Hi, we want to build a window cleaning robot: the kind with two round pads that turn, walk it over the pane and hold on by suction. It's for people in flats whose windows they can't safely reach from inside. Until now we've made components for other people's appliances. This would be the first whole product off our own lines, so we can tool up for our own parts, at 50,000 a year. It sells mid-market: cost matters, but not falling off matters more.

People will hold it out of a window in one hand, so keep it within 330 x 165 mm over the pads, 85 mm off the glass and 950 g without water. It runs on our 24 V, 90 W adapter, which has a 5.5 x 2.1 mm elbow plug with an M8 x 0.75 locking collar. I want 2,800 Pa of suction at the pads, and pads that do at least one turn a second on wet glass, either way round. It carries 30 ml of water and mists the glass as it goes, at whatever angle it lies. If the mains fails, it stops walking and holds on for 20 minutes. The last resort is a 4 mm safety rope, and its anchorage on the body must take 500 N along the pane.

There's one button on the body, which has to survive a 50 N shove. Our infrared handset must work from either side of the glass. The pads come off by hand for washing, without tools. Expect damp, dusty air to get into anything that the suction draws through.

The designer's answer:

Heights (z) are measured from the glass, and x and y from the point midway between the discs.

**1. What the pane asks of two pads**
- I estimate 1.045 kg empty. Full of water, the robot pulls down the pane with 1.075 x 9.81 = 10.5 N.
- I take the sealed circle under a pad as 117 mm, inside its 131 mm flat face. The force is then 2,800 Pa x 0.01075 m² = 30 N a pad.
- The pad rubs on a ring of about 56 mm mean radius. With wet cloth at a friction of 0.65, wiping takes 0.65 x 30 x 0.056 = 1.1 N m.
- With the body lying across the pane, its weight turns it about the gripping pad with 10.5 x 0.075 = 0.79 N m. The other pad has to spin the way that opposes this; the wrong way, its drag would bring the load on the gripping pad to 1.89 N m, and that pad slips at about 1.1.

Two 145 mm pads, 150 mm apart, give 295 x 145 mm.

**2. One fan for both pads**
A fan at each disc would keep one pad sucking when the other leaves the glass. It would also add a second 48 g motor to a tight mass budget. I choose one fan midway between the discs, drawing from a plenum that joins both. The duct is 51 x 8.4 mm. Past two 6 mm screw bosses that leaves about 330 mm² each way, against 254 mm² at the fan's 18 mm inlet.

The impeller is 56 mm across and runs at 25,000 rpm, so its tips move at 73 m/s. The rise is 0.46 x 1.2 x 73², or about 2.95 kPa, which leaves 0.15 kPa for the ducts. At 20,000 rpm it would be 1.9 kPa. The air leaves through 16 holes on each side of the grip and through slots behind the discs.

**3. Motors that lie down**
A motor standing on the output gear would be simplest. The gear's top is at 30.5 mm. A 2.5 mm plate, 51 mm of motor with its tags and a 2.2 mm shell bring that to 86 mm, over the limit before any second gear stage. So each motor lies flat beside its disc's shaft and drives through a worm.

One worm stage of 100:1 would need a module 1 wheel over 100 mm across, roofing over the openings that the air needs. I split the ratio: a single-start worm on 30 teeth, then 12 teeth on 40.

**4. Torque, from motor to glass**
- The motor gives 25 mN m per ampere at 7,000 rpm, so the discs turn at 70 rpm.
- The worm's lead angle of 8.7° gives it 62% efficiency, and the train 59%. At 0.9 A, 23 mN m x 100 x 0.59 gives about 1.35 N m, against 1.1 needed.
- A common limit of 1.83 A caps a stalled disc at 2.7 N m.
- At that limit the spur teeth carry 2.7 / 0.020 = 135 N, about 50 MPa at the pinion's roots. That is too much for acetal over a long life, so the pinion is sintered steel.
- The worm pushes endways with up to 57 N in either direction. A 623 ball bearing at its free end takes this, not the motor.
- The output shaft runs in a 688 and a 685 bearing, which share the tooth load as 81 and 63 N.

The worm doesn't lock. It needs no brake, because at rest both pads grip.

**5. Steering by measured swing**
One pad grips while the other spins, and the gripping disc's drive swings the body. Both pads have the same cloth and suction, so the gripping one may creep, and counting its turns would mislead. An inertial sensor measures the swing instead, with no encoders. A rise in motor current marks the window frame.

**6. Pads that come off by hand**
A bayonet would undo itself in one direction, since the discs turn both ways. Instead, torque and holding are separate. Twelve pointed spokes drop into a comb of 72 slots, so the pad is never more than 2.5° from a slot. Six catches with 60° ramps only hold it on, and should let go at about 60 N. The cloth is a microfibre bonnet with an elastic hem, and 36 small studs carry it round.

**7. Mist at any angle**
A plain outlet runs dry when the body turns over, and a pump adds a motor. A felt wick covers the tank's floor and feeds a 16 mm piezo mesh disc that faces the glass.

**8. Twenty minutes without mains**
The battery feeds the fan and logic only, and the fan is governed to 22,500 rpm, 2.3 kPa. The discs still press with 49 N together. At 30.5 W, 0.85 x 13.3 Wh lasts 22 minutes.

**9. Rope, button and handset**
- The rope runs through a 5 mm eye in the shell's end wall, with its stopper knot inside. The lip it pulls on is 3.5 mm wide at the top and solid.
- At 500 N I estimate 32 MPa in that lip, close to what ABS bears and too little for a last resort. So a 1.5 mm stainless plate lies between eye and knot, clamped by the shell's two lowest screws, 57 mm apart. If the lip cracks, the plate is there to hold the knot. Hung from those screws alone, it sees in its own plane 500 x 57 / 4 = 7,125 N mm over 20.9 mm³, or 340 MPa; quarter-hard 304 yields at about 500. Flatwise it has only 2 mm³ at the eye, so the knot, which also pulls it away from the glass, would fold it without the shell behind it. With that backing, the weak spot is the ABS round the screws, at 250 N each. The plate's rim, 0.2 mm from the shell's wall, relieves it.
- The button presses a switch on a board held at two points 28 mm apart. At 50 N the 22 x 1.6 mm board sees 350 N mm / 9.4 mm³ = 37 MPa, which is low for FR4, with a strength of about 400.
- One infrared receiver looks out through a dark window on top, a second through the glass.

**Making, at 50,000 a year**
- *Injection moulded ABS*: shell, chassis, plenum cover, fan housing, tank and cleaning rings. The shell needs a slide on each side for the grip's holes. Its central sprue is drilled out under the badge.
- *Moulded PBT-GF30*: gear cases and lids, which must keep their bearing centres in damp air.
- *Moulded PA6-GF30*: wheels, output gears, impeller and shroud. The impeller is moulded round a turned brass hub, and its shroud is welded on.
- *Acetal worm wheel*: moulded, then hobbed, and pressed on the pinion's own teeth as a spline.
- *Turned*: brass worms and stainless output shafts.
- *Moulded silicone*: wheel seals, filler cap and atomiser holder.
- *Die cut*: windows, foam gaskets and felt.
- *Blanked*: the rope's plate, from quarter-hard stainless sheet, with the edges of its eye coined round to spare the rope.

**Bought parts and wiring**
- Motors, bearings, pins, clips, battery, atomiser, socket, plug and rope are bought.
- No wire crosses a turning joint. The disc motors' leads leave the plenum through grommets.
- Supply, battery and fan have two contacts a pole. The atomiser's plug has a spare way, so it can't be swapped with a motor's.

**Assembly and service**
1. Build and grease both drives, close their lids and screw them to the chassis.
2. Drop in the grommets with the motors' leads, then fit the lower receiver, plenum cover and balanced fan.
3. Fit the welded tank with its atomiser, then battery, main board and lamp board.
4. Fit button, socket, steel plate and rope to the shell. Its leads have the slack to plug in with the shell lifted 80 mm.
5. Close the shell with six screws from below, push in the filler cap, then fit wheels and pads.

For service, pull off the pads. A screwdriver then reaches the shell's screws past the wheels' rims.

**Check against the brief**
- Size: met, 295 x 145 x 74.5 mm against 330 x 165 x 85.
- Mass of 950 g: missed. My estimate is 1.045 kg, 10% over.
- 24 V, 90 W: met, 3.61 A or 87 W at most. The socket matches the plug's 5.5 x 2.1 mm and its M8 x 0.75 collar.
- 2,800 Pa at the pads: to be tested; the calculation has little to spare.
- Not falling off: missed. A pad that leaves the glass costs both their suction.
- One turn a second: 70 rpm calculated, at up to 1.35 N m; the pads' drag on wet glass is to be tested.
- 30 ml: to be tested. I calculate about 30.5 ml, filled to the brim, so there is hardly any margin.
- Mist at any angle: to be tested.
- 20 minutes on battery: 22 calculated, at reduced suction; to be tested, also cold and with an aged pack.
- Rope, 500 N: to be tested before release, also with the lip cut away. The steel plate has strength to spare in its own plane only. Its backing without the lip, and the ABS round its screws, must be worked out first; if they fall short, plate and bosses must be stiffened.
- Button, 50 N: the board holds; the switch, which takes it all, is to be tested. If it breaks, the button needs a stop of its own.
- Handset from both sides, and pads off by hand: to be tested.
- Damp, dusty air: to be tested. The gears are closed in, but the motors stand in the air stream, and the boards in the fan's exhaust. The boards need a coating, which isn't in the model yet, and the motors' life in wet air must be proved.
- Cost: not costed.

Still open, to be settled before release:
- The gripping pad's creep has to be learned on real panes. With the body upright, it bears the other's whole 1.1 N m, all that it holds, and the weight too. If it slides, the cloth must grip better at rest than it drags.
- Each closed gear case must shed 5.6 W while its disc wipes (8.1 W out at 59%). How hot the acetal wheel gets has to be worked out.

**To do next**

None of this is in the model that follows, and all of it holds up the release.
1. A pad that leaves the glass must be shut off from the other: with a shared plenum it costs both pads their suction, and the pressure sensor that watches for this can't hold the robot. Each pad then needs a sensor of its own, or the robot may spin the one that still grips; the pressure lost by shutting a pad off, and the hold of one pad alone, on battery too, have to be tested.
2. Question to the buyer: may it weigh 1.045 kg, plus a few grams for 1? If not, at least 95 g must come off before release, without giving up the torque or the 20 minutes.

design.py (build123d, millimetres) builds the pieces and their assembly, and ends with product, the parts list, where each made piece names the folder of its shop programs. Its other words: bodies: what moves as one, the first standing still; joins: how the copies of a body hold; joints: a tree, each at 0 in the pose drawn; stops: copies that meet at the end of a range; couples: gears, screws, belts and cables; followers: pushed along until they touch; springs: their two ends; cables: drawn only; order: each copy with the way it comes from, and how far; show: about six seconds of the product at work; stands: false if it is held, hung or bolted down; mounted: what a wall, door or bench holds; yearly: how many are made in a year; spec: the ratings, loads, sizes and flows of such a product; drives: what moves each axis; tools: tool points with their payload. Part 1 of 3:

FILE: design.py
"""HCR11 twin-disc window cleaning robot, hanging upright on a pane."""

import functools
from math import acos, atan, atan2, ceil, cos, degrees, pi, radians, sin, sqrt, tan

from build123d import *


# Pieces are drawn with x across the body, y toward the lamp window and z off the glass.
HANG = 147.5  # height of the badge above the lower cloth's edge
DISC_Y = 75
LOBE_R, WAIST = 66, 58.5
WAIST_R = (WAIST**2 + DISC_Y**2 - LOBE_R**2) / (2 * (LOBE_R - WAIST))
BASE_Z, FLOOR_Z, SEAM_Z = 17, 19, 27

# Shell
WALL = 2.2
SKIRT_Z, SKIRT_IN, LEDGE_Z, LEDGE_IN, FLANK = 39, 0.4, 41, 2, 15
SHOULDER_R, EDGE_R, LEDGE_R = 4, 4.5, 4
CROWN_Z, CROWN_RX, CROWN_RY = 71.5, 145, 520
SCOOP_X, SCOOP_Z, SCOOP_R, SCOOP_LEAN, SCOOP_FALL = 32.5, 54.3, 185, 10, 2.5
RECESS_Y, RECESS_Z, RECESS_W, RECESS_FAN, RECESS_FALL, RECESS_LEAN = 61.5, 59.4, 19, 20, 5, 22
PANEL_Y, PANEL_Z, PANEL_DEEP = 49.5, 56.6, 1
VENTS, VENT_PITCH, VENT_D, VENT_MOUTH, VENT_DOWN = 16, 4.8, 1.8, 2.6, 4.2
BADGE_D, BADGE_Z, BADGE_T, BADGE_RIM_Z = 32.4, 72.9, 1.6, 73.4
SPRUE_D = 5  # the hole under the badge, which also clears the badge's own gate
WINDOW_NEAR, WINDOW_FAR, WINDOW_BOW, WINDOW_W0, WINDOW_W1, WINDOW_T, WINDOW_DEEP = 2.5, 40.7, 5, 13.5, 23.5, 1, 0.8
LAMPS, LAMP_Y, LAMP_PITCH, RECEIVER_Y = 3, 93, 10.5, 82
LABEL_W, LABEL_L, LABEL_AT, LABEL_T = 34, 12, 8.5, 0.2
BUTTON_Y, BUTTON_D, BUTTON_Z = -87.5, 11.9, 59.4
BUTTON_ROOF, BUTTON_PLAY, SWITCH_TRAVEL = BUTTON_Z - 1.4, 0.5, 0.25  # the stem stands clear of the switch
BUTTON_TRAVEL = BUTTON_PLAY + SWITCH_TRAVEL
SPRING_D, SPRING_WIRE, SPRING_FREE = 4.6, 0.3, 8.5
BEZEL_D, BEZEL_BORE, BEZEL_Z, SLEEVE_D, SLEEVE_Z = 17.5, BUTTON_D + 0.3, 56.3, 14.4, 53.9
SOCKET_Y, SOCKET_Z, NUT_Z = -115, 54.1, 51.9  # seat for a 5.5 x 2.1 DC socket with an M8 x 0.75 barrel
PLUG_Z, PLUG_END, CORD_Z, CORD_D = 55.4, -133, 58.6, 3.5
EYE_Z, SCALLOP_Y, SCALLOP_R, ROPE_D = 46, -135, 6, 4
EYE_Y, EYE_D = -131.7, 5  # at the back of the scallop, so that the rope pulls on a thick lip
KNOT_AT = (0, -138.6, 51.3)
EYE_FOOT, EYE_TAPER, STOPPER_TURNS = 39.5, 1, 3  # the eye narrows to 4.7 over the stopper knot
ROPE_PLATE, ROPE_PLATE_SPAN = (52, 62.2), 70  # steel between eye and knot: its radii and its angle about the lower disc's axis
TOWER_Z, TOWER_R, TOWER_ANGLES = 38, 57, (60, 120, 160)  # a screwdriver passes the wheels' rims
EXHAUSTS, EXHAUST_R, EXHAUST_SLOT, EXHAUST_FROM, EXHAUST_SPAN = 7, 53, (13, 2.4), 72, 36

# Mouldings: inside corners where walls meet and at the roots of ribs and bosses, and the lean of faces on which steel shuts on steel
ROOT_R, RIB_R, SHUT_OFF = 0.9, 0.5, 3

# Bosses for tapping screws of 2.9 and 2.2
BOSS_D, PILOT_D, CLEAR_D = 6, 2.3, 3.2
SMALL_BOSS_D, SMALL_PILOT_D, SMALL_CLEAR_D, FILLED_PILOT_D = 4.8, 1.75, 2.5, 1.95

# Disc drive, about its output axis: worm 1 : 30, spur stage 12 : 40, in all 1 : 100
WORM_M, WORM_D, WORM_L, WORM_TEETH, WORM_FACE = 1, 6.5, 14, 30, 6
SPUR_M, PINION_TEETH, GEAR_TEETH, SHIFT, SPUR_FACE, BACKLASH, WORM_BACKLASH = 1, 12, 40, 0.3, 8, 0.08, 0.15
WORM_LEAD, HELIX, WORM_WHEEL_R = pi * WORM_M, degrees(atan(WORM_M / WORM_D)), WORM_M * WORM_TEETH / 2
WORM_TIP, WORM_ROOT = WORM_D / 2 + WORM_M, WORM_D / 2 - 1.2 * WORM_M
WORM_GAP = WORM_LEAD / 2 - 2 * (WORM_D / 2 - WORM_ROOT) * tan(radians(20))  # width of the groove at its root
SPUR_CENTRES = SPUR_M * (PINION_TEETH + GEAR_TEETH) / 2
MOTOR_X, MOTOR_Y, MOTOR_Z, MOTOR_WALL = 37.3, 0, 34, 2.5
IDLER_X = MOTOR_X - WORM_D / 2 - WORM_WHEEL_R
IDLER_Y = sqrt(SPUR_CENTRES**2 - IDLER_X**2)
IDLER_ANGLE = degrees(atan2(IDLER_Y, IDLER_X))
MOTOR_D, MOTOR_L, MOTOR_PILOT, MOTOR_SHAFT, MOTOR_HOLES, MOTOR_TAGS = 27.7, 47, 10, 2.3, 16, 18  # 395 motor
GEAR_Z, WORM_WHEEL_Z, PIN_D, PIN_L, PIN_Z = 22.5, 31, 5, 22, 18.5
# Fits on the diameter: main bearing in the case, pin in case and lid, floating outer rings, brass on a motor's shaft, k5 seats, flats
PRESS, PIN_PRESS, SLIP, BRASS_PRESS, SEAT_PRESS, FLAT_PLAY = 0.08, 0.05, 0.05, 0.02, 0.006, 0.12
WORM_BORE, IDLER_BORE, END_PLAY, LEAD_IN = MOTOR_SHAFT - BRASS_PRESS, PIN_D + 0.05, 0.3, 0.4
# The steel pinion's two ends, the press on its spline, and the worm wheel's hole round the pin
PINION_Z, SPLINE_Z, SPLINE_PRESS, PIN_CLEAR_D = GEAR_Z - 0.2, WORM_WHEEL_Z + 3.8, 0.06, 5.5
BUSH_D, BUSH_L, BUSH_PRESS = 7, 12, 0.02  # the oil-filled bronze bush in the pinion
THRUST_Z, PIN_END = WORM_WHEEL_Z + WORM_FACE + 0.9, PIN_Z + PIN_L + END_PLAY
# The worm's free end runs in a ball bearing, which takes its thrust both ways: 23 N in wiping, 57 N at the current limit
END_BEARING, END_BEARING_Y, END_SHOULDER, END_SEAT_PLAY = (3, 10, 4), 29.5, 4, 0.1  # 623
WORM_Y, WORM_HOLE, WORM_PILOT, JOURNAL_D, WORM_TAIL = 10.7, 10.5, 2.15, END_BEARING[0] - 0.02, 1.7
WORM_CLIP, WORM_GROOVE = (2.3, 6, 0.6), 0.65  # DIN 6799
WORM_NECK_D, WORM_PILOT_END = 4, WORM_HOLE + 1.3
WORM_NECK = END_BEARING_Y - WORM_Y  # along the worm: its shoulder, the clip's groove and its end
WORM_CLIP_AT, WORM_END = WORM_NECK + END_BEARING[2], WORM_NECK + END_BEARING[2] + WORM_TAIL
CASE_R, CASE_WALL, CASE_Z, CASE_FLOOR, CASE_TOP, CASE_END, LID_T = 21.4, 1.6, 19.5, 21.5, 39, 37.2, 1.8
WORM_ROOM, CHAIR_Y, SHUTTER_Y, SHUTTER_R, SHUTTER_Z, DORMER = 5.5, 28.2, 35.6, 4.9, 27, (3, 5.3, 44.9)
CASE_DRAFT, EAR_Z, EAR_T, EAR_R, EAR_ANGLES = 0.55, 27, 2, 28.5, (102, 185, 275)
LID_EDGE = MOTOR_Y + MOTOR_WALL + 0.1
LID_SCREWS, DRIVER_D, GUSSET_Y, GUSSET_H = [(-19.3, 16.2), (-15.5, -19.9), (46.4, 22)], 5.6, 3.8, 6
MAIN_BEARING, MAIN_BEARING_Z = (8, 16, 5), 16.5  # 688
CRUSH_RIBS, CRUSH_RIB_D, CRUSH_RIB_H = 12, 2, 0.15  # they grip it, and give by what the moulding scatters
TOP_BEARING, TOP_BEARING_Z = (5, 11, 5), CASE_TOP - 5 - END_PLAY  # 685
SPIGOT_D, SPIGOT_Z = 20, 15.5
SHAFT_D, SHAFT_FLATS, COLLAR_D, SHAFT_Z, SHAFT_TOP, SHAFT_TAP, SHAFT_CHAMFER = 8, 5.5, 10, 8.5, 38.5, 6.5, 0.4
SHAFT_STEPS = [(MAIN_BEARING[0] + SEAT_PRESS, MAIN_BEARING_Z + MAIN_BEARING[2]), (COLLAR_D, GEAR_Z), (SHAFT_D, TOP_BEARING_Z - 0.8),
               (6, TOP_BEARING_Z), (TOP_BEARING[0] + SEAT_PRESS, SHAFT_TOP)]  # diameter and end of each step
CLIP, CLIP_GROOVE, CLIP_Z = (5, 11, 0.7), 0.75, GEAR_Z + SPUR_FACE + 0.15  # DIN 6799

# Disc
CLOTH_R, CLOTH_H, CLOTH_T, HEM_R = 72.5, 14, 4, 57.5
WHEEL_R, WHEEL_Z, WHEEL_TOP, DECK_T, SPOKES, HUB_Z, HUB_TOP = 53.5, 5, 13, 2, 12, 8.3, 15
AIR_R0, AIR_R1, COLLAR_R = 21.5, 31.5, 34
ELASTIC_W, ELASTIC_T = 5, 0.8
RING_PLAY, RING_FLOOR, FLANGE_R, STUDS = 0.25, CLOTH_T + 1.8, 50, 36
RING_BORE = WHEEL_R + RING_PLAY
# The pointed ends of the spokes drop into a comb in the ring, and find its slots within 2.5 degrees from any start
COMB_SLOTS, COMB_R0, COMB_R1, COMB_SLOT, COMB_FLARE_Z, COMB_TOP, COMB_POINT = 6 * SPOKES, 46.6, 48.8, 1.7, 7.1, 9.3, 30
RING_GASKET_T, RIM_Z, RIM_LAND = 3, RING_FLOOR + 2, 1.1  # the wheel's rim squeezes the foam by a third, with about 18 N
CATCHES, CATCH_W, BARB, RAMP, RAMP_Z = 6, 12.4, 0.6, 60, 13.55  # the ring lets go at about 60 N, or 20 N at its edge
SHAFT_FLAT_SPANS = [(SHAFT_Z, HUB_TOP), (GEAR_Z, TOP_BEARING_Z)]
SEAL_TIP, SEAL_LIP, SEAL_KEYS = (42, BASE_Z + 0.7), 0.6, 6  # the lip as moulded; the chassis bends it back

# Plenum and fan
PLENUM_R, DUCT_X, HOOD_X0, HOOD_X1, HOOD_Y0, HOOD_Y1 = 33.5, 25.5, 21.7, 51.8, 22.2, 113.4
HOOD_CUT = (7.2, 10.5)  # the corner that clears the shell
COVER_T, COVER_Z, HOOD_Z, MOTOR_HOOD_Z, GASKET_T, GASKET_GAP = 1.8, 27.4, 45, 50.2, 2, 1.4
DECK_Z, SEAL_Z = COVER_Z + COVER_T, COVER_Z - GASKET_GAP
COVER_SCREWS = [(k * x, k * y) for k in (1, -1) for x, y in ((-34.4, 94.9), (-11, 113.2), (58.2, 74))]
GROMMET_Y, GROMMET_Z, GROMMET_D, GROMMET_PITCH = 14.5, 23.5, 5, 1.8
SENSOR_AT, SENSOR_BODY, PORT_D, PORT_L = (0, 50), (7, 7, 3.2), 3, 4.3
SENSOR_PAD_D, SENSOR_PAD_Z, SENSOR_GASKET_T = 9, HOOD_Z + 0.3, 3  # the sensor squeezes the foam by a third
WELD_RIDGE, WELD_RIDGE_W = 0.35, 0.55  # energy directors, height and root; welded pieces are drawn standing on them
# Blade tips run at 73 m/s; a static rise of 0.46 x density x speed squared is 2.95 kPa, of which 2.8 reach the discs
INLET_D, IMPELLER_R, BLADES, EYE_R, IMPELLER_Z, SHROUD_Z, SHROUD_T = 18, 28, 9, 10.8, 38.8, (32.2, 33.8), 1.1
FAN_R, FAN_WALL, FAN_Z, FAN_FEET_R, FAN_FEET, REST_X = 31.5, 1.8, 45, 35.5, (70, 125, 250, 305), 20
FAN_HUB_D, FAN_HUB_Z, FAN_HUB_GROOVE = 5, (SHROUD_Z[0] + 0.5, IMPELLER_Z + 1.2), (4.2, 1.5)
FAN_HUB_MID, BLADE_FILLET = sum(FAN_HUB_Z) / 2, 0.6
BALANCE_R, BALANCE_Z = (24, 27.5), 31.6
FAN_MOTOR_D, FAN_MOTOR_L, FAN_SHAFT, FAN_HOLES_R = 28, 20, 3, 9

# Sprayer; the tank holds 30 ml
TURRET_X, TURRET_Y0, TURRET_Y1, TURRET_Z, FLAP_T, TAB_AT = -41.5, -7, 27, 52.6, 1.5, (-52.8, 2)
TANK_X, TANK_Y0, TANK_Y1, TANK_Z, TANK_TOP, TANK_IN, TANK_WALL = -33.8, -12, 62, 24, 50.5, 7.2, 1.5
TANK_SCREWS, TANK_SEAT = [(-44.5, TANK_Y0 - 3.2), (-47, TANK_Y1 + 3.4)], 22
WICK_T, FEED_D, WICK_RIBS = 3, 7, (0, 25, 50)
FILLER_AT, FILLER_D, ANCHOR_AT, ANCHOR_D, BREATHER_D = (-47.2, -1), 6, (-46.7, 21), 3, 0.4
NOZZLE_AT, ATOMISER_D, ATOMISER_Z, HOLDER_D, LEAD_ANGLE = (-44.5, 0), 16, 20.4, 19, 55

# Battery and boards
# Four pouch cells of 4.5 x 29 x 72 end on to their protection board; the pack lies along the flank
BATTERY, BATTERY_AT, BATTERY_TURN, TAPE_T = (19, 80, 30), (44.6, -46.3), 3.7, 1
BOARD_T = 1.6
MAIN_BOARD, MAIN_BOARD_Z, MAIN_BOARD_HOLE = (48, 110), 50.5, 31
MAIN_BOARD_SCREWS = [(x, y) for x in (-15, 15) for y in (-51, 51)]
MAIN_BOARD_PILOTS, PILOT_Z = [(9, 52), (-9, -52)], 55.5
LAMP_BOARD_Z, BUTTON_BOARD_Z = 48.5, 47.7
LAMP_BOARD, LAMP_BOARD_Y, LAMP_BOARD_SCREWS, LAMP_PADS = (38, 26), 84, [(-15, -1), (15, -1)], (0, -10)
BUTTON_BOARD, BUTTON_BOARD_SCREWS, BUTTON_PADS, SWITCH_BODY, SWITCH_H = (36, 22), [(-14, 0), (14, 0)], (7, 8.5), 3.4, 4.3
LOW_BOARD, LOW_BOARD_AT, LOW_BOARD_Z = (21, 23), (43.5, 6.5), 25.5
LOW_BOARD_SCREWS, LOW_PADS, LOW_WINDOW = [(-7.3, -8.3), (7.3, 8.3)], (7.5, -3), (9, 19)
WIRE_PITCH = 2
MAIN_TOP, LAMP_TOP, BUTTON_TOP = MAIN_BOARD_Z + BOARD_T, LAMP_BOARD_Z + BOARD_T, BUTTON_BOARD_Z + BOARD_T
# Keyed sockets on the main board: x, y, turn, ways. Their pins, which reach 1.8 under it, lie beside the motors' hoods
SOCKETS = {"supply": (-4.5, -46, 0, 4), "battery": (18, -32.5, 90, 5), "upper motor": (20.5, 16, 90, 2),
           "lower motor": (-20.5, -16, 90, 2), "fan": (18, -15, 90, 6), "atomiser": (-20.5, 21, 90, 3),
           "lamps": (0, 42, 0, 6), "low lamp": (20.5, 7, 90, 4), "button": (7, -46, 0, 2)}
# The atomiser's plug has a third, empty way, so that its lead and a motor's can't change places
HEAVY_SOCKETS = ("supply", "battery", "fan")  # JST XH with two 3 A contacts a pole; the others are PH
PH_H, XH_H, XH_PITCH = 8, 9.8, 2.5  # JST PH and XH, mated

PACK = Pos(*BATTERY_AT) * Rot(0, 0, BATTERY_TURN)
RECESS = Pos(0, RECESS_Y, RECESS_Z) * Rot(-RECESS_FALL, 0, 0)  # floor of the upper recess
HALF_TURN, FLIP = Rot(0, 0, 180), Rot(180, 0, 0)
UP = (Align.CENTER, Align.CENTER, Align.MIN)


def slope(angle):
    return tan(radians(angle))


def polar(r, angle):
    return r * cos(radians(angle)), r * sin(radians(angle))


def both(shape):
    """The shape and its twin at the other end of the body."""
    return [shape, HALF_TURN * shape]


def drafted(sketch, z0, z1, draft=1.0):
    """The sketch carried from z0 up or down to z1, narrowing by the draft."""
    solid = Solid.extrude((Pos(0, 0, z0) * sketch).face(), (0, 0, z1 - z0))
    sides = [f for f in solid.faces() if f.bounding_box().size.Z > 1e-3]
    return solid.draft(sides, Plane.XY.offset(z0), draft if z1 > z0 else -draft) if draft else solid


def peg(at, d, z0, z1, draft=0.5):
    """A round boss or core pin, d across at z0, narrowing toward z1."""
    axis, length = Plane((*at, z0), x_dir=(1, 0, 0), z_dir=(0, 0, z1 - z0)), abs(z1 - z0)
    return Solid.make_cone(d / 2, d / 2 - length * slope(draft), length, axis) if draft else Solid.make_cylinder(d / 2, length, axis)


def boss(at, d, tip, root, draft=0.6):
    """A round boss, d across at its tip, which blends into the face that it stands on."""
    r, sunk = d / 2 + abs(tip - root) * slope(draft), root + (0.5 if tip < root else -0.5)
    return Pos(*at) * turned((0, tip), (d / 2, tip), (r, root, RIB_R), (r + RIB_R + 0.1, root), (r + RIB_R + 0.1, sunk), (0, sunk))


def level(edges, z):
    """The edges that lie at that height."""
    return [e for e in edges if all(abs((e @ t).Z - z) < 1e-3 for t in (0, 0.5, 1))]


def cross_pin(x, z, d, y0, y1):
    return Solid.make_cylinder(d / 2, abs(y1 - y0), Plane((x, y0, z), z_dir=(0, y1 - y0, 0)))


def patch(x0, x1, y0, y1, r=0.0):
    with BuildSketch() as plan:
        with Locations(((x0 + x1) / 2, (y0 + y1) / 2)):
            RectangleRounded(x1 - x0, y1 - y0, r) if r else Rectangle(x1 - x0, y1 - y0)
    return plan.sketch


def profile(*points):
    """A section (r, z) to revolve; a third number rounds that corner."""
    with BuildSketch() as section:
        Polygon(*(p[:2] for p in points), align=None)
        for r, z, radius in (p for p in points if len(p) == 3):
            fillet(section.vertices().sort_by_distance((r, z, 0))[0], radius)
    return Plane.XZ * section.sketch


def turned(*points):
    return Solid.revolve(profile(*points).face(), 360, Axis.Z)


def grown(sketch, amount):
    """An outline of lines and arcs, moved out by the amount."""
    edges = sketch.face().outer_wire().offset_2d(amount).edges()
    return Face(Wire([e if e.geom_type == GeomType.LINE else Edge.make_three_point_arc(e @ 0, e @ 0.5, e @ 1) for e in edges]))


def rounded_top(solid, r):
    return solid.fillet(r, solid.faces().sort_by(Axis.Z)[-1].outer_wire().edges())


def corners(plan):
    """The vertices at which the outline isn't smooth."""
    ends = [(e @ t, e % t) for e in plan.edges() for t in (0, 1)]
    ways = lambda v: [way for p, way in ends if (p - Vector(v)).length < 1e-4]
    return [v for v in plan.vertices() if abs(ways(v)[0].dot(ways(v)[1])) < 0.999]


def flats(d, across):
    with BuildSketch() as plan:
        Circle(d / 2)
        Rectangle(2 * d, across, mode=Mode.INTERSECT)
    return plan.sketch


# ---------------------------------------------------------------- shell and chassis

def outline(inset=0.0):
    """The waisted plan of the body."""
    r, turn = LOBE_R - inset, atan2(DISC_Y, WAIST + WAIST_R)
    x, y = r * cos(turn), DISC_Y - r * sin(turn)
    with BuildSketch() as plan:
        with BuildLine():
            for k in (1, -1):
                ThreePointArc((k * x, -k * y), (k * (WAIST - inset), 0), (k * x, k * y))
                ThreePointArc((k * x, k * y), (0, k * (DISC_Y + r)), (-k * x, k * y))
        make_face()
    return plan.sketch


def tiers(*rows):
    """A ruled loft through the plan, by rows of (inset, z)."""
    return Solid.make_loft([(Pos(0, 0, z) * outline(inset)).wire() for inset, z in rows], ruled=True)


def crown(down=0.0):
    edge = CROWN_Z - down - 80**2 / (2 * (CROWN_RX - 2 * down))
    with BuildSketch(Plane.XZ) as section:
        with BuildLine():
            Bezier((-80, edge), (0, 2 * (CROWN_Z - down) - edge), (80, edge))
            Polyline((80, edge), (80, 10), (-80, 10), (-80, edge))
        make_face()
    axis = Axis((0, 0, CROWN_Z - CROWN_RY), (1, 0, 0))
    return Solid.revolve(section.sketch.face().rotate(axis, -19), 38, axis)


def scoop(inward=0.0, down=0.0):
    """The hollow for the fingers on the right of the grip."""
    x, z = SCOOP_X - inward, SCOOP_Z - down
    section = profile((x, z, 2 + down), (x + 70, z - 70 * slope(SCOOP_FALL)), (x + 70, z + 25), (x - 25 * slope(SCOOP_LEAN), z + 25))
    axis = Axis((SCOOP_X + SCOOP_R, 0, 0), (0, 0, 1))
    return Solid.revolve(section.face().rotate(axis, -50), 100, axis)


def recess(down=0.0):
    """The fan-shaped hollow at the upper end."""
    out = down * slope(45 - RECESS_LEAN / 2)
    near = RECESS_W + out * slope(45 - RECESS_FAN / 2)
    far = near + 110 * slope(RECESS_FAN)
    with BuildSketch() as plan:
        Polygon((-near, -out), (near, -out), (far, 110 - out), (-far, 110 - out), align=None)
        fillet(plan.vertices().group_by(Axis.Y)[0], 3.5 + out)
    tool = drafted(plan.sketch, -down, 20, -RECESS_LEAN)
    return RECESS * tool.fillet(1.5 + down, [e for e in tool.faces().sort_by(Axis.Z)[0].edges() if (e @ 0.5).Y < 100])


def flank_inset(z):
    return LEDGE_IN + (z - LEDGE_Z) * slope(FLANK)


def grip_edge(y):
    """Height of the crown over the scoop's wall."""
    x = SCOOP_X - 2.2 + y * y / (2 * SCOOP_R) * 1.06
    return CROWN_Z - x * x / (2 * CROWN_RX) - y * y / (2 * CROWN_RY)


def panel_outline():
    """The shallow finger panel, seen from the side."""
    with BuildSketch(Plane.YZ) as side:
        with BuildLine():
            Polyline((-PANEL_Y, grip_edge(PANEL_Y) - 2.6), (-PANEL_Y, PANEL_Z), (PANEL_Y, PANEL_Z), (PANEL_Y, grip_edge(PANEL_Y) - 2.6))
            ThreePointArc((PANEL_Y, grip_edge(PANEL_Y) - 2.6), (0, grip_edge(0) - 2.6), (-PANEL_Y, grip_edge(PANEL_Y) - 2.6))
        make_face()
        fillet(side.vertices().group_by(Axis.Y)[-1], 3.5)
        fillet(side.vertices().group_by(Axis.Y)[0], 0.8)
    return side.sketch


@functools.cache
def grip_tool():
    """Finger panel and dished exhaust holes of the right side."""
    vent = turned((0, -3.8), (VENT_D / 2, -3.8), (VENT_D / 2, -1), (VENT_MOUTH / 2, -0.2), (VENT_MOUTH / 2, 1.5), (0, 1.5))
    with BuildPart() as tool:
        extrude(panel_outline(), amount=75, dir=(1, 0, 0))
        add(scoop(PANEL_DEEP, 1), mode=Mode.INTERSECT)
        for y in (VENT_PITCH * (k - (VENTS - 1) / 2) for k in range(VENTS)):
            z = grip_edge(y) - VENT_DOWN
            x = SCOOP_X - PANEL_DEEP + y * y / (2 * SCOOP_R) - (z - SCOOP_Z) * slope(SCOOP_LEAN)
            add(Pos(x, y, z) * Rot(0, 90, 0) * vent)
    return tool.part


def window_outline(more=0.0):
    with BuildSketch() as plan:
        with BuildLine():
            Polyline((-WINDOW_W1, WINDOW_FAR), (-WINDOW_W0, WINDOW_NEAR), (WINDOW_W0, WINDOW_NEAR), (WINDOW_W1, WINDOW_FAR))
            ThreePointArc((WINDOW_W1, WINDOW_FAR), (0, WINDOW_FAR + WINDOW_BOW), (-WINDOW_W1, WINDOW_FAR))
        make_face()
        fillet(plan.vertices(), 0.8)
    return grown(plan.sketch, more) if more else plan.sketch


def turret_plan(more=0.0):
    return patch(-75, TURRET_X + more, TURRET_Y0 - more, TURRET_Y1 + more, 4 + more)


@functools.cache
def skin():
    with BuildPart() as body:
        add(crown())
        add(both(scoop()) + both(recess()), mode=Mode.SUBTRACT)
        top = next(f for f in body.faces() if f.distance_to((0, 0, CROWN_Z)) < 0.01)
        fillet([e for w in top.inner_wires() for e in w.edges()], EDGE_R)
        add(tiers((0, SEAM_Z), (SKIRT_IN, SKIRT_Z), (LEDGE_IN, LEDGE_Z), (flank_inset(76), 76)), mode=Mode.INTERSECT)
        flank = [f for f in body.faces() if abs(f.bounding_box().min.Z - LEDGE_Z) < 0.1]
        fillet([e for f in flank for e in f.edges() if e.bounding_box().min.Z > LEDGE_Z + 4], SHOULDER_R)
        fillet(body.edges().filter_by_position(Axis.Z, SKIRT_Z - 0.01, SKIRT_Z + 0.01)
               + body.edges().filter_by_position(Axis.Z, LEDGE_Z - 0.01, LEDGE_Z + 0.01), LEDGE_R)
    return body.part


@functools.cache
def shell_outside():
    """The skin with all that is formed from above."""
    r = BADGE_D / 2 + 0.1
    with BuildPart() as body:
        add(skin())
        # badge rim
        add(turned((0, 68), (r + 7, 68), (r + 3, CROWN_Z - 1, 3), (r + 1.2, BADGE_RIM_Z, 0.8), (r, BADGE_RIM_Z), (r, BADGE_Z), (0, BADGE_Z)))
        # window seat, with holes for the lamps and the remote receiver
        add(RECESS * drafted(window_outline(0.2), -WINDOW_DEEP, 1, -RECESS_FALL - 1), mode=Mode.SUBTRACT)
        add([peg((LAMP_PITCH * (k - 1), LAMP_Y), 4, 60, 52) for k in range(LAMPS)] + [peg((0, RECEIVER_Y), 7, 60, 52)], mode=Mode.SUBTRACT)
        # level seats of button and socket
        add([peg((0, BUTTON_Y), BEZEL_D + 0.3, BEZEL_Z, 60, -1), peg((0, BUTTON_Y), SLEEVE_D + 0.25, 52, 58, 0)], mode=Mode.SUBTRACT)
        add([peg((0, SOCKET_Y), 13.2, SOCKET_Z, 58, -1), drafted(Pos(0, SOCKET_Y) * flats(8.2, 7.5), 50, 56, 0)], mode=Mode.SUBTRACT)
        # rope eye
        add([peg((0, SCALLOP_Y), 2 * SCALLOP_R, EYE_Z, 58, -3), peg((0, EYE_Y), EYE_D, EYE_Z + 1, EYE_FOOT - 0.5, EYE_TAPER)], mode=Mode.SUBTRACT)
        # opening for the tank
        opening = drafted(turret_plan(0.25), 37, 57, -0.6)
        add(opening & tiers((2.7, 36), (2.7, LEDGE_Z)), mode=Mode.SUBTRACT)
        add(opening & drafted(patch(-80, 0, -40, 40), LEDGE_Z, 58, 0), mode=Mode.SUBTRACT)
    return body.part


def round_discs(r, angles):
    """Places round the upper disc, and their twins round the lower."""
    return [(k * x, k * (DISC_Y + y)) for k in (1, -1) for x, y in (polar(r, a) for a in angles)]


def towers():
    return round_discs(TOWER_R, TOWER_ANGLES)


def rope_towers():
    """The two lowest, whose screws also hold the rope's plate."""
    return sorted(towers(), key=lambda at: at[1])[:2]


def button_screws():
    return [(x, BUTTON_Y + y) for x, y in BUTTON_BOARD_SCREWS]


def lamp_screws():
    return [(x, LAMP_BOARD_Y + y) for x, y in LAMP_BOARD_SCREWS]


@functools.cache
def shell_inside():
    """The room under the shell, less its bosses."""
    with BuildPart() as room:
        add(crown(WALL))
        add(both(scoop(WALL + PANEL_DEEP, WALL)) + both(recess(WALL)), mode=Mode.SUBTRACT)
        top = next(f for f in room.faces() if f.distance_to((0, 0, CROWN_Z - WALL)) < 0.01)
        fillet([e for w in top.inner_wires() for e in w.edges()], EDGE_R - WALL)
        add(tiers((WALL - 0.1, SEAM_Z - 1), (SKIRT_IN + WALL - 0.05, SKIRT_Z - 0.8), (LEDGE_IN + WALL - 0.05, LEDGE_Z - 0.8),
                  (flank_inset(76) + WALL + 0.1, 76)), mode=Mode.INTERSECT)
        flank = [f for f in room.faces() if abs(f.bounding_box().min.Z - LEDGE_Z + 0.8) < 0.1]
        fillet([e for f in flank for e in f.edges() if e.bounding_box().min.Z > LEDGE_Z + 4], SHOULDER_R - WALL)
        add(tiers((1.1, SEAM_Z - 1), (1.2, SEAM_Z + 2)))  # rebate for the chassis' tongue
        add(turned((0, 66), (BADGE_D / 2 + 3, 66), (BADGE_D / 2 - 0.5, BADGE_Z - WALL), (0, BADGE_Z - WALL)))
        add([peg((0, BUTTON_Y), 21, SLEEVE_Z + 0.2, 58, -5), peg((0, SOCKET_Y), 17, NUT_Z, 56, -5),
             peg((0, SCALLOP_Y), 2 * (SCALLOP_R + WALL), EYE_Z - WALL, 58, -3)], mode=Mode.SUBTRACT)
        # the rope bears on a sleeve that grows out of the end wall
        add(drafted(patch(-5.2, 5.2, EYE_Y - 12, EYE_Y + EYE_D / 2 + WALL, 5.1), EYE_FOOT, EYE_Z, -1), mode=Mode.SUBTRACT)
        for x, y in towers():
            out = degrees(atan2(y - DISC_Y * y / abs(y), x))
            add(Pos(x, y) * Rot(0, 0, out) * drafted(patch(2, 10, -0.55, 0.55), TOWER_Z + 2, 56, -0.5), mode=Mode.SUBTRACT)
            tip = EYE_FOOT if (x, y) in rope_towers() else TOWER_Z  # room for the rope's plate
            add(peg((x, y), BOSS_D, tip, 58, -0.5), mode=Mode.SUBTRACT)
            add(peg((x, y), PILOT_D + 0.05, tip, TOWER_Z + 12.4))
        for at in button_screws():
            add(peg(at, SMALL_BOSS_D, BUTTON_TOP, 60, -0.5), mode=Mode.SUBTRACT)
            add(peg(at, SMALL_PILOT_D + 0.05, BUTTON_TOP, BUTTON_BOARD_Z + 7.1))
    return room.part


def make_shell():
    with BuildPart() as shell:
        add(shell_outside())
        add(both(grip_tool()), mode=Mode.SUBTRACT)
        add(shell_inside(), mode=Mode.SUBTRACT)
        add(peg((0, 0), SPRUE_D, BADGE_RIM_Z, CROWN_Z - WALL, 0), mode=Mode.SUBTRACT)  # the sprue is drilled out, so that the badge lies flat
    return shell.part


def hood_plan():
    """Room round the upper gear case."""
    with BuildSketch() as plan:
        Polygon((0, 60), (HOOD_X1, 60), (HOOD_X1, HOOD_Y1 - HOOD_CUT[1]), (HOOD_X1 - HOOD_CUT[0], HOOD_Y1), (0, HOOD_Y1), align=None)
        fillet([v for v in plan.vertices() if v.X < 1 or v.Y < DISC_Y], 12)
        with Locations((0, DISC_Y)):
            Circle(PLENUM_R)
        fillet(corners(plan), 4)
    return plan.sketch


def motor_plan(more=0.0):
    """Room round the upper motor."""
    return patch(HOOD_X0 - more, HOOD_X1 + more, HOOD_Y0 - more, DISC_Y + 15 + more, 8.5 + more)


@functools.cache
def plenum_plan():
    """Both drive rooms and the duct between them."""
    with BuildSketch() as plan:
        add(both(hood_plan()) + both(motor_plan()))
        Rectangle(2 * DUCT_X, 2 * DISC_Y)
        fillet(corners(plan), 4)
    return plan.sketch


def fan_feet():
    return [polar(FAN_FEET_R, a) for a in FAN_FEET]


def drive_screws():
    return round_discs(EAR_R, EAR_ANGLES)


def air_grille():
    """Openings round the upper drive, between three arms and eight ribs."""
    with BuildSketch() as plan:
        Circle(AIR_R1)
        Circle(AIR_R0, mode=Mode.SUBTRACT)
        for width, angles in ((8, EAR_ANGLES), (2.4, (5, 65, 125, 155, 215, 245, 305, 335))):
            for a in angles:
                add(Rot(0, 0, a) * patch(0, 40, -width / 2, width / 2), mode=Mode.SUBTRACT)
    return Pos(0, DISC_Y) * plan.sketch


def exhaust_slots():
    """Outside the upper wheel's seal, where the disc hides them; they also drain the body."""
    with BuildSketch() as plan:
        with PolarLocations(EXHAUST_R, EXHAUSTS, EXHAUST_FROM, EXHAUST_SPAN, endpoint=True):
            SlotOverall(*EXHAUST_SLOT)
    return Pos(0, DISC_Y) * plan.sketch


def grommet_places():
    """In the duct's side walls; z runs out through the wall, y away from the glass."""
    return both(Plane((DUCT_X, GROMMET_Y, GROMMET_Z), x_dir=(0, 1, 0), z_dir=(1, 0, 0)).location)


def u_shape(r, high, draft=0.6):
    """Round about the origin, and opening toward +y."""
    mouth = r + high * slope(draft)
    with BuildSketch() as plan:
        with BuildLine():
            Polyline((r, 0), (mouth, high), (-mouth, high), (-r, 0))
            ThreePointArc((-r, 0), (0, -r), (r, 0))
        make_face()
    return plan.sketch


def make_chassis():
    tub = tiers((0.35, BASE_Z), (0, SEAM_Z))
    room = tiers((2.55, FLOOR_Z), (2.35, SEAM_Z + 1.8))
    with BuildPart() as chassis:
        add(tub.fillet(2, tub.faces().sort_by(Axis.Z)[0].edges()))
        add(tiers((1.3, SEAM_Z), (1.4, SEAM_Z + 1.8)))  # tongue
        add(room.fillet(0.8, room.faces().sort_by(Axis.Z)[0].edges()), mode=Mode.SUBTRACT)
        # plenum wall, notched for the motors' leads
        add(drafted(grown(plenum_plan(), COVER_T), SEAL_Z, FLOOR_Z, -0.6) - drafted(plenum_plan(), SEAL_Z, FLOOR_Z, 0.6))
        fillet(level(chassis.edges(Select.LAST), FLOOR_Z), RIB_R)
        add([place * drafted(u_shape(GROMMET_D / 2, 3, 3), -1, COVER_T + 1, 0) for place in grommet_places()], mode=Mode.SUBTRACT)
        # battery cradle
        w, l = BATTERY[0] / 2 + 0.3, BATTERY[1] / 2 + 0.3
        for rib in (patch(-1, 7, l, l + 1.4), patch(-6, 6, -l - 1.4, -l), patch(-w - 1.4, -w, -2, 26), patch(w, w + 1.4, -30, 0)):
            add(drafted(PACK * rib, FLOOR_Z, FLOOR_Z + 5.5, 0.6))
            fillet(level(chassis.edges(Select.LAST), FLOOR_Z), RIB_R)
        # bosses of drives, cover, fan and lower board
        bosses = [(at, EAR_Z) for at in drive_screws()] + [(at, COVER_Z) for at in COVER_SCREWS + fan_feet()]
        add([boss(at, BOSS_D, z, FLOOR_Z) for at, z in bosses])
        add([peg(at, PILOT_D + 0.05, z, FLOOR_Z - 0.3) for at, z in bosses], mode=Mode.SUBTRACT)
        posts = [(LOW_BOARD_AT[0] + x, LOW_BOARD_AT[1] + y) for x, y in LOW_BOARD_SCREWS]
        add([boss(at, SMALL_BOSS_D, LOW_BOARD_Z, FLOOR_Z) for at in posts])
        add([peg(at, SMALL_PILOT_D + 0.05, LOW_BOARD_Z, FLOOR_Z + 0.5) for at in posts], mode=Mode.SUBTRACT)
        # towers for the shell's screws, and pads for the tank's
        for at in towers():
            add(boss(at, 9.2, TOWER_Z, FLOOR_Z))
            add([peg(at, 6, TOWER_Z - 1.8, BASE_Z, -0.6), peg(at, CLEAR_D, TOWER_Z, TOWER_Z - 1.8, 0)], mode=Mode.SUBTRACT)
        for at in TANK_SCREWS:
            add(boss(at, 8, TANK_SEAT, FLOOR_Z, 1))
            add([peg(at, 4.8, TANK_SEAT - 1.8, BASE_Z, -1), peg(at, SMALL_CLEAR_D, TANK_SEAT, TANK_SEAT - 1.8, 0)], mode=Mode.SUBTRACT)
        # air grilles, exhaust, pilots of the gear cases, nozzle and lower window
        for grille in both(air_grille()) + both(exhaust_slots()):
            extrude(Pos(0, 0, BASE_Z) * grille, amount=FLOOR_Z - BASE_Z, mode=Mode.SUBTRACT)
        add(both(peg((0, DISC_Y), SPIGOT_D + 0.25, BASE_Z, FLOOR_Z, -3)), mode=Mode.SUBTRACT)
        add(peg(NOZZLE_AT, 11, FLOOR_Z, BASE_Z, -35), mode=Mode.SUBTRACT)
        add(drafted(Pos(*LOW_BOARD_AT) * low_window_outline(0.2), BASE_Z, BASE_Z + WINDOW_T, 0), mode=Mode.SUBTRACT)
        add(drafted(Pos(*LOW_BOARD_AT) * low_window_outline(-1.5), BASE_Z, FLOOR_Z, 0), mode=Mode.SUBTRACT)
    return chassis.part


# ---------------------------------------------------------------- what sits in the shell

def low_window_outline(more=0.0):
    w, l = LOW_WINDOW[0] / 2 + more, LOW_WINDOW[1] / 2 + more
    return patch(-w, w, -l, l, 3 + more)


def make_window():
    with BuildPart() as window:
        extrude(window_outline(), amount=WINDOW_T, dir=(0, 0, 1))
    return window.part


def make_lower_window():
    with BuildPart() as window:
        extrude(low_window_outline(), amount=WINDOW_T)
    return window.part


def make_label():
    with BuildPart() as label:
        with BuildSketch():
            RectangleRounded(LABEL_W, LABEL_L, 1)
        extrude(amount=LABEL_T)
    return label.part


def make_badge():
    r = BADGE_D / 2
    with BuildPart() as badge:
        revolve(profile((0, 0), (r, 0), (r - 0.05, BADGE_T, 0.7), (0, BADGE_T)))
    return badge.part


def make_button_ring():
    bore = BEZEL_BORE / 2
    with BuildPart() as ring:
        revolve(profile((bore, SLEEVE_Z), (SLEEVE_D / 2, SLEEVE_Z), (SLEEVE_D / 2, BEZEL_Z),
                        (BEZEL_D / 2, BEZEL_Z), (BEZEL_D / 2 - 0.05, BEZEL_Z + 1.3, 0.8),
                        (bore + 0.8, BUTTON_Z - 0.5), (bore + 0.06, BUTTON_Z - 0.5)))
    return ring.part


def make_button():
    r, stem_z = BUTTON_D / 2, BUTTON_TOP + SWITCH_H + BUTTON_PLAY
    with BuildPart() as button:
        revolve(profile((0, BUTTON_ROOF), (r - 1.3, BUTTON_ROOF), (r - 1.15, SLEEVE_Z - 1), (SLEEVE_D / 2, SLEEVE_Z - 1),
                        (SLEEVE_D / 2, SLEEVE_Z), (r, SLEEVE_Z), (r - 0.06, BUTTON_Z, 0.8), (0, BUTTON_Z)))
        for turn in (0, 90):  # the stem is a cross of ribs
            add(Rot(0, 0, turn) * drafted(patch(-1.7, 1.7, -0.5, 0.5), BUTTON_ROOF, stem_z, 0.5))
    return button.part


def make_button_spring():
    """It stands on the switch's frame, round the plunger and the button's stem."""
    return sleeve(SPRING_D - 2 * SPRING_WIRE, SPRING_D, BUTTON_ROOF - BUTTON_TOP - SWITCH_BODY)


def make_rope_plate():
    """It holds the stopper knot even if the shell's lip cracks; its eye is rounded to spare the rope."""
    r0, r1 = ROPE_PLATE
    section = profile((r0, TOWER_Z), (r1, TOWER_Z), (r1, EYE_FOOT), (r0, EYE_FOOT))
    with BuildPart() as plate:
        add(Pos(0, -DISC_Y) * Solid.revolve(Rot(0, 0, 270 - ROPE_PLATE_SPAN / 2) * section.face(), ROPE_PLATE_SPAN, Axis.Z))
        fillet(plate.edges().filter_by(Axis.Z), 2)
        add([peg(at, CLEAR_D, TOWER_Z, EYE_FOOT, 0) for at in rope_towers()], mode=Mode.SUBTRACT)
        add(peg((0, EYE_Y), EYE_D, TOWER_Z, EYE_FOOT, 0), mode=Mode.SUBTRACT)
        fillet([e for e in plate.edges() if abs(e.length - pi * EYE_D) < 0.01], 0.5)
    return plate.part


# ---------------------------------------------------------------- disc drive

def teeth(module, count, shift=0.0, backlash=BACKLASH):
    """Involute teeth of 20 degrees, one of them on +x."""
    pitch, pressure = module * count / 2, radians(20)
    base, tip, root = pitch * cos(pressure), pitch + module * (1 + shift), pitch - module * (1.25 - shift)
    involute = lambda r: tan(acos(base / r)) - acos(base / r)
    half = (pi * module / 2 + 2 * shift * module * tan(pressure) - backlash) / (2 * pitch) + involute(pitch)
    start = max(base, root + 0.2 * module)
    flank = [(root, degrees(half - involute(start) + 0.08 * module / root))]
    flank += [(r, degrees(half - involute(r))) for r in (start + (tip - start) * k / 4 for k in range(5))]
    with BuildSketch() as plan:
        with BuildLine():
            for a in (360 * k / count for k in range(count)):
                rise, fall = [polar(r, a - t) for r, t in flank], [polar(r, a + t) for r, t in flank[::-1]]
                Spline(*rise)
                ThreePointArc(rise[-1], polar(tip, a), fall[0])
                Spline(*fall)
                ThreePointArc(fall[-1], polar(root, a + 180 / count), polar(root, a + 360 / count - flank[0][1]))
        make_face()
    return plan.sketch


def make_output_gear():
    rim = SPUR_M * (GEAR_TEETH / 2 - 1.25 - SHIFT) - 2.4
    hub, web = 6.5, 2.2
    with BuildPart() as gear:
        extrude(teeth(SPUR_M, GEAR_TEETH, -SHIFT), amount=SPUR_FACE)
        for z0, z1 in (((SPUR_FACE - web) / 2, -1), ((SPUR_FACE + web) / 2, SPUR_FACE + 1)):
            revolve(profile((hub + 0.1, z0), (rim - 0.1, z0), (rim, z1), (hub, z1)), mode=Mode.SUBTRACT)
        extrude(flats(SHAFT_D + FLAT_PLAY, SHAFT_FLATS + FLAT_PLAY), amount=SPUR_FACE, mode=Mode.SUBTRACT)
        chamfer([e for f in gear.faces().filter_by(Axis.Z) for w in f.inner_wires() for e in w.edges() if w.length < pi * SHAFT_D], LEAD_IN)
    return gear.part


def pinion_teeth(tight=0.0):
    """The pinion's outline; tight takes that much off its diameters and its teeth."""
    return teeth(SPUR_M, PINION_TEETH, SHIFT - tight / (2 * SPUR_M), BACKLASH + tight / 2)


def make_idler_pinion(bore=BUSH_D):
    """Sintered, and reamed for its bush; its teeth run on into the worm wheel as a spline."""
    with BuildPart() as pinion:
        extrude(Pos(0, 0, PINION_Z - GEAR_Z) * pinion_teeth(), amount=SPLINE_Z - PINION_Z)
        add(peg((0, 0), bore, -1, PIN_L, 0), mode=Mode.SUBTRACT)
    return pinion.part


def idler_gear(wheel, pierced=True):
    """Web, splined socket and thrust hub in the given worm wheel, which is pressed on until its web seats on the pinion."""
    z, web = WORM_WHEEL_Z - GEAR_Z, SPLINE_Z - GEAR_Z
    rim, hub, mouth = WORM_WHEEL_R - 1.25 * WORM_M - 2, SPUR_M * (PINION_TEETH / 2 + 1 + SHIFT) + 1.8, SPUR_M * (PINION_TEETH / 2 + SHIFT)
    with BuildPart() as gear:
        add(Pos(0, 0, z) * wheel)
        add(peg((0, 0), 8, z + WORM_FACE, z + WORM_FACE + 0.5, 0))
        revolve(profile((hub, z), (rim, z), (rim - 0.1, web, ROOT_R), (hub + 0.1, web, ROOT_R)), mode=Mode.SUBTRACT)
        extrude(Pos(0, 0, z) * pinion_teeth(SPLINE_PRESS), amount=web - z, mode=Mode.SUBTRACT)
        add(peg((0, 0), 2 * mouth, z, z + 1.4, 45), mode=Mode.SUBTRACT)  # lead-in
        if pierced:
            add(peg((0, 0), PIN_CLEAR_D, z, PIN_L, 0), mode=Mode.SUBTRACT)
    return gear.part


def make_idler_gear():
    twist = degrees(WORM_FACE * slope(HELIX) / WORM_WHEEL_R)
    section = teeth(WORM_M, WORM_TEETH, backlash=WORM_BACKLASH).wire()
    return idler_gear(Solid.make_loft([section, Pos(0, 0, WORM_FACE) * Rot(0, 0, twist) * section], ruled=True))


def make_worm():
    """Single start, right hand; the groove passes +x at z = 0."""
    out = WORM_TIP + 0.2
    wide = WORM_GAP / 2 + (out - WORM_ROOT) * slope(20)
    section = profile((WORM_ROOT, -WORM_GAP / 2), (out, -wide), (out, wide), (WORM_ROOT, WORM_GAP / 2))
    groove = Solid.sweep(section.face(), Wire([Edge.make_helix(WORM_LEAD, WORM_LEAD, WORM_D / 2)]), is_frenet=True)
    bore, pilot, neck, journal, groove_r = (d / 2 for d in (WORM_BORE, WORM_PILOT, WORM_NECK_D, JOURNAL_D, WORM_CLIP[0]))
    with BuildPart() as worm:
        revolve(Rot(0, 0, 90) * profile((0, 0), (WORM_TIP - 0.5, 0), (WORM_TIP, 0.5), (WORM_TIP, WORM_L), (0, WORM_L)))
        for k in range(-1, ceil(WORM_L / WORM_LEAD) + 1):
            add(Pos(0, 0, k * WORM_LEAD) * groove, mode=Mode.SUBTRACT)
        # neck, journal for the end bearing, and the clip's groove
        revolve(profile((0, WORM_L), (neck, WORM_L), (neck, WORM_NECK), (journal, WORM_NECK), (journal, WORM_CLIP_AT),
                        (groove_r, WORM_CLIP_AT), (groove_r, WORM_CLIP_AT + WORM_GROOVE), (journal, WORM_CLIP_AT + WORM_GROOVE),
                        (journal, WORM_END - 0.3), (journal - 0.3, WORM_END), (0, WORM_END)))
        revolve(profile((0, 0), (bore + 0.3, 0), (bore, 0.3), (bore, WORM_HOLE), (pilot, WORM_HOLE),
                        (pilot, WORM_PILOT_END - pilot * slope(31)), (0, WORM_PILOT_END)), mode=Mode.SUBTRACT)
    return worm.part


def make_output_shaft():
    with BuildPart() as shaft:
        for (d, z1), z0 in zip(SHAFT_STEPS, [SHAFT_Z] + [z for _, z in SHAFT_STEPS]):
            add(peg((0, 0), d, z0, z1, 0))
        rims = shaft.edges().filter_by(GeomType.CIRCLE).sort_by(Axis.Z)
        chamfer([rims[0], rims[-1]], SHAFT_CHAMFER)
        for z0, z1 in SHAFT_FLAT_SPANS:
            with Locations(*((0, k * (SHAFT_FLATS / 2 + 2), z0) for k in (1, -1))):
                Box(12, 4, z1 - z0, align=UP, mode=Mode.SUBTRACT)
        add(Pos(0, 0, CLIP_Z) * sleeve(CLIP[0], COLLAR_D, CLIP_GROOVE), mode=Mode.SUBTRACT)
        # M3 for the wheel's screw
        add(Pos(0, 0, SHAFT_Z) * turned((0, 0), (1.5, 0), (1.5, SHAFT_TAP), (1.25, SHAFT_TAP),
                                        (1.25, SHAFT_TAP + 2), (0, SHAFT_TAP + 2.75)), mode=Mode.SUBTRACT)
    return shaft.part


def case_plan():
    """The room inside the gear case."""
    with BuildSketch() as plan:
        add(patch(IDLER_X, MOTOR_X + WORM_ROOM, MOTOR_Y + MOTOR_WALL - 0.1, CHAIR_Y))
        fillet(plan.vertices().group_by(Axis.X)[-1], 1.3)
        Circle(CASE_R)
        with Locations((IDLER_X, IDLER_Y)):
            Circle(WORM_WHEEL_R + WORM_M + 0.6)
        fillet(corners(plan), 2.5)
    return plan.sketch


def case_outline():
    """The wall round the room, and the chair of the end bearing."""
    half = WORM_ROOM + CASE_WALL
    with BuildSketch() as plan:
        add(grown(case_plan(), CASE_WALL))
        add(patch(MOTOR_X - half, MOTOR_X + half, IDLER_Y, CASE_END, 2))
        fillet(corners(plan), 1)
    return plan.sketch


def case_rim():
    """The outline with the bosses of the lid's screws blended into it."""
    with BuildSketch() as plan:
        add(case_outline())
        with Locations(*LID_SCREWS):
            Circle(SMALL_BOSS_D / 2 + 0.3)
        fillet(corners(plan), RIB_R)
    return plan.sketch


def cradle(r, z, y0, y1):
    """A trough in line with the worm, round about the height z and open at the case's top."""
    return Pos(MOTOR_X, y1, z) * Rot(90, 0, 0) * drafted(u_shape(r, CASE_TOP - z), 0, y1 - y0, 0)


def motor_plate():
    """The wall that the motor is screwed to, seen from the motor."""
    with BuildSketch(Plane.XZ.offset(-MOTOR_Y)) as plate:
        with Locations((MOTOR_X, 0)):
            Polygon((-6.3, CASE_Z), (6.3, CASE_Z), (6.5, EAR_Z), (6.3, CASE_TOP), (4.9, CASE_TOP), (4.5, MOTOR_Z + 11.6),
                    (-4.5, MOTOR_Z + 11.6), (-4.9, CASE_TOP), (-6.3, CASE_TOP), (-6.5, EAR_Z), align=None)
        fillet(plate.vertices().group_by(Axis.Y)[-1], 2)
    return plate.sketch


def motor_pins():
    """Pilot and screw holes of the motor."""
    holes = [(0, MOTOR_PILOT + 0.15), (MOTOR_HOLES / 2, 2.7), (-MOTOR_HOLES / 2, 2.7)]
    return [cross_pin(MOTOR_X, MOTOR_Z + dz, d, MOTOR_Y - 1, MOTOR_Y + 2.8) for dz, d in holes]


def case_ear():
    """A foot of the gear case, with a gusset on each side of its screw."""
    top = EAR_Z + EAR_T
    with BuildPart() as ear:
        add([drafted(patch(CASE_R - 3, EAR_R + 1, y - 0.7, y + 0.7), top, top + GUSSET_H, 0.6) for y in (-GUSSET_Y, GUSSET_Y)])
        split(bisect_by=Plane((EAR_R + 1, 0, top + 0.6), z_dir=(1, 0, 1.2)), keep=Keep.BOTTOM)
        add(drafted(patch(CASE_R - 3, EAR_R + 3.3, -GUSSET_Y - 1, GUSSET_Y + 1, 2.2), EAR_Z, top, 1))
    return ear.part

def make_gear_case():
    """Main bearing and pin are pressed in, the end bearing is laid in; shaft and lid shut them in."""
    idler, ear, crest = (IDLER_X, IDLER_Y), case_ear(), CASE_FLOOR - LEAD_IN
    room = drafted(case_plan(), MOTOR_Z + 12, CASE_FLOOR, CASE_DRAFT)
    rib = turned((0, MAIN_BEARING_Z), (CRUSH_RIB_D / 2, MAIN_BEARING_Z), (CRUSH_RIB_D / 2, crest - 0.6), (CRUSH_RIB_D / 2 - 0.2, crest), (0, crest))
    with BuildPart() as case:
        add([drafted(case_rim(), EAR_Z, CASE_TOP, 0.6), drafted(case_outline(), EAR_Z, CASE_Z, 0.6)])
        extrude(motor_plate(), amount=MOTOR_WALL + 0.5, dir=(0, 1, 0))
        add([Rot(0, 0, a) * ear for a in EAR_ANGLES])
        fillet([e for e in level(case.edges(Select.NEW), EAR_Z + EAR_T) if e.length > GUSSET_Y], RIB_R)
        add(room.fillet(ROOT_R, level(room.edges(), CASE_FLOOR)), mode=Mode.SUBTRACT)
        add([peg((0, 0), SPIGOT_D, CASE_Z, SPIGOT_Z, 1), peg(idler, 8.2, CASE_Z, PIN_Z - 1.2, 1)])
        fillet(level(case.edges(Select.LAST), CASE_Z), RIB_R)
        add(peg(idler, 8, CASE_FLOOR, GEAR_Z - 0.3, 0))
        # bearing seat with its shoulder, lead-in and ribs, and the idler's pin
        seat = (MAIN_BEARING[1] - PRESS) / 2 + CRUSH_RIB_H
        revolve(profile((0, SPIGOT_Z), (seat - 1.2, SPIGOT_Z), (seat - 1.2, MAIN_BEARING_Z), (seat, MAIN_BEARING_Z),
                        (seat, crest), (seat + LEAD_IN, CASE_FLOOR), (0, CASE_FLOOR)), mode=Mode.SUBTRACT)
        with PolarLocations(seat - CRUSH_RIB_H + CRUSH_RIB_D / 2, CRUSH_RIBS):
            add(rib)
        add([peg(idler, PIN_D - PIN_PRESS, PIN_Z, GEAR_Z, 0), peg(idler, PIN_D + 0.6, GEAR_Z - 0.3, GEAR_Z - 0.7, 45)], mode=Mode.SUBTRACT)
        # chair: the end bearing's pocket between two shoulders, a slot for the screwdriver, and the rebate of the lid's shutter
        pocket = (END_BEARING_Y - END_SEAT_PLAY / 2, END_BEARING_Y + END_BEARING[2] + END_SEAT_PLAY / 2)
        for trough in (cradle((END_BEARING[1] + SLIP) / 2, MOTOR_Z, *pocket), cradle(END_SHOULDER, MOTOR_Z, CHAIR_Y - 1, CASE_END),
                       cradle(DRIVER_D / 2, MOTOR_Z - MOTOR_HOLES / 2, CHAIR_Y - 1, CASE_END)):
            add(trough, mode=Mode.SUBTRACT)
        add(cradle(SHUTTER_R, SHUTTER_Z, SHUTTER_Y, CASE_END + 1) & shutter_blade(0.1, 3), mode=Mode.SUBTRACT)
        add([drafted(patch(MOTOR_X + x - 0.8, MOTOR_X + x + 0.8, CHAIR_Y + 1.5, SHUTTER_Y - 1.3, 0.5), CASE_Z, MOTOR_Z - 4.5, 0.6)
             for x in (-4.9, 4.9)], mode=Mode.SUBTRACT)  # it is cored from below
        add([peg(polar(EAR_R, a), CLEAR_D, EAR_Z, EAR_Z + EAR_T, 0) for a in EAR_ANGLES], mode=Mode.SUBTRACT)
        add([peg(at, FILLED_PILOT_D, CASE_TOP, CASE_TOP - 10.2) for at in LID_SCREWS], mode=Mode.SUBTRACT)
        add(motor_pins(), mode=Mode.SUBTRACT)
    return case.part


def shutter_blade(start, thick):
    """The drafted faces of the shutter, or of its rebate."""
    return drafted(patch(MOTOR_X - 8, MOTOR_X + 8, SHUTTER_Y + start, SHUTTER_Y + start + thick), CASE_TOP, CASE_Z, 0.55)


def dormer(wall=0.0):
    """The room over the motor's upper screw, or the lid's wall round it."""
    half, deep, roof = (size + wall for size in DORMER)
    return drafted(patch(MOTOR_X - half, MOTOR_X + half, LID_EDGE if wall else MOTOR_Y, MOTOR_Y + deep), CASE_TOP, roof, 0.6 if wall else SHUT_OFF)


def make_gear_lid():
    """It grips the pin, lets the top bearing float, holds the end bearing down, and closes the case round its grease."""
    idler, top, seat = (IDLER_X, IDLER_Y), CASE_TOP + LID_T, (TOP_BEARING[1] + SLIP) / 2
    with BuildPart() as lid:
        with BuildSketch(Plane.XY.offset(CASE_TOP)):
            add(case_rim())
            add(patch(MOTOR_X - 6.5, MOTOR_X + 10, -5, LID_EDGE), mode=Mode.SUBTRACT)
            with Locations(*LID_SCREWS):
                Circle(SMALL_CLEAR_D / 2, mode=Mode.SUBTRACT)
        extrude(amount=LID_T)
        # spigot that centres the lid in the drum
        add(Solid.revolve(Rot(0, 0, 95) * profile((CASE_R - 1.4, CASE_TOP), (CASE_R - 1.3, CASE_TOP - 1.5),
                                                  (CASE_R - 0.4, CASE_TOP - 1.5), (CASE_R - 0.15, CASE_TOP)).face(), 260, Axis.Z))
        add([peg((0, 0), 15, CASE_TOP, TOP_BEARING_Z, 1), peg(idler, 8.2, CASE_TOP, THRUST_Z, 1), peg(idler, 8.2, top, PIN_END + 1.3, 1)])
        revolve(profile((0, TOP_BEARING_Z), (seat + LEAD_IN, TOP_BEARING_Z), (seat, TOP_BEARING_Z + LEAD_IN),
                        (seat, CASE_TOP), (seat - 1, CASE_TOP), (seat - 1, CASE_TOP + 0.5), (0, CASE_TOP + 0.5)), mode=Mode.SUBTRACT)
        add([peg(idler, PIN_D - PIN_PRESS, THRUST_Z, PIN_END, 0), peg(idler, PIN_D + 0.6, THRUST_Z, THRUST_Z + LEAD_IN, 45)], mode=Mode.SUBTRACT)
        add(dormer(1.3))
        add(dormer(), mode=Mode.SUBTRACT)
        # shutter, which laps over the screwdriver's slot
        add(cradle(SHUTTER_R - 0.2, SHUTTER_Z, SHUTTER_Y, CASE_END) & shutter_blade(0.2, CASE_END - SHUTTER_Y - 0.2))
    return lid.part


# ---------------------------------------------------------------- disc

def ramp(r):
    """Height of the slope on the wheel's rim that the catches hook over."""
    return RAMP_Z + (WHEEL_R - r) / slope(RAMP)


def seal_key(play=0.0):
    return drafted(patch(COLLAR_R + 1.3 - play, COLLAR_R + 3.5, -1 - play, 1 + play), WHEEL_TOP, WHEEL_TOP + 0.9 + play, 1)


def radial(points, r0, r1):
    """A section (across, z), carried along +x."""
    return Solid.extrude(Face(Wire.make_polygon([(r0, y, z) for y, z in points])), (r1 - r0, 0, 0))
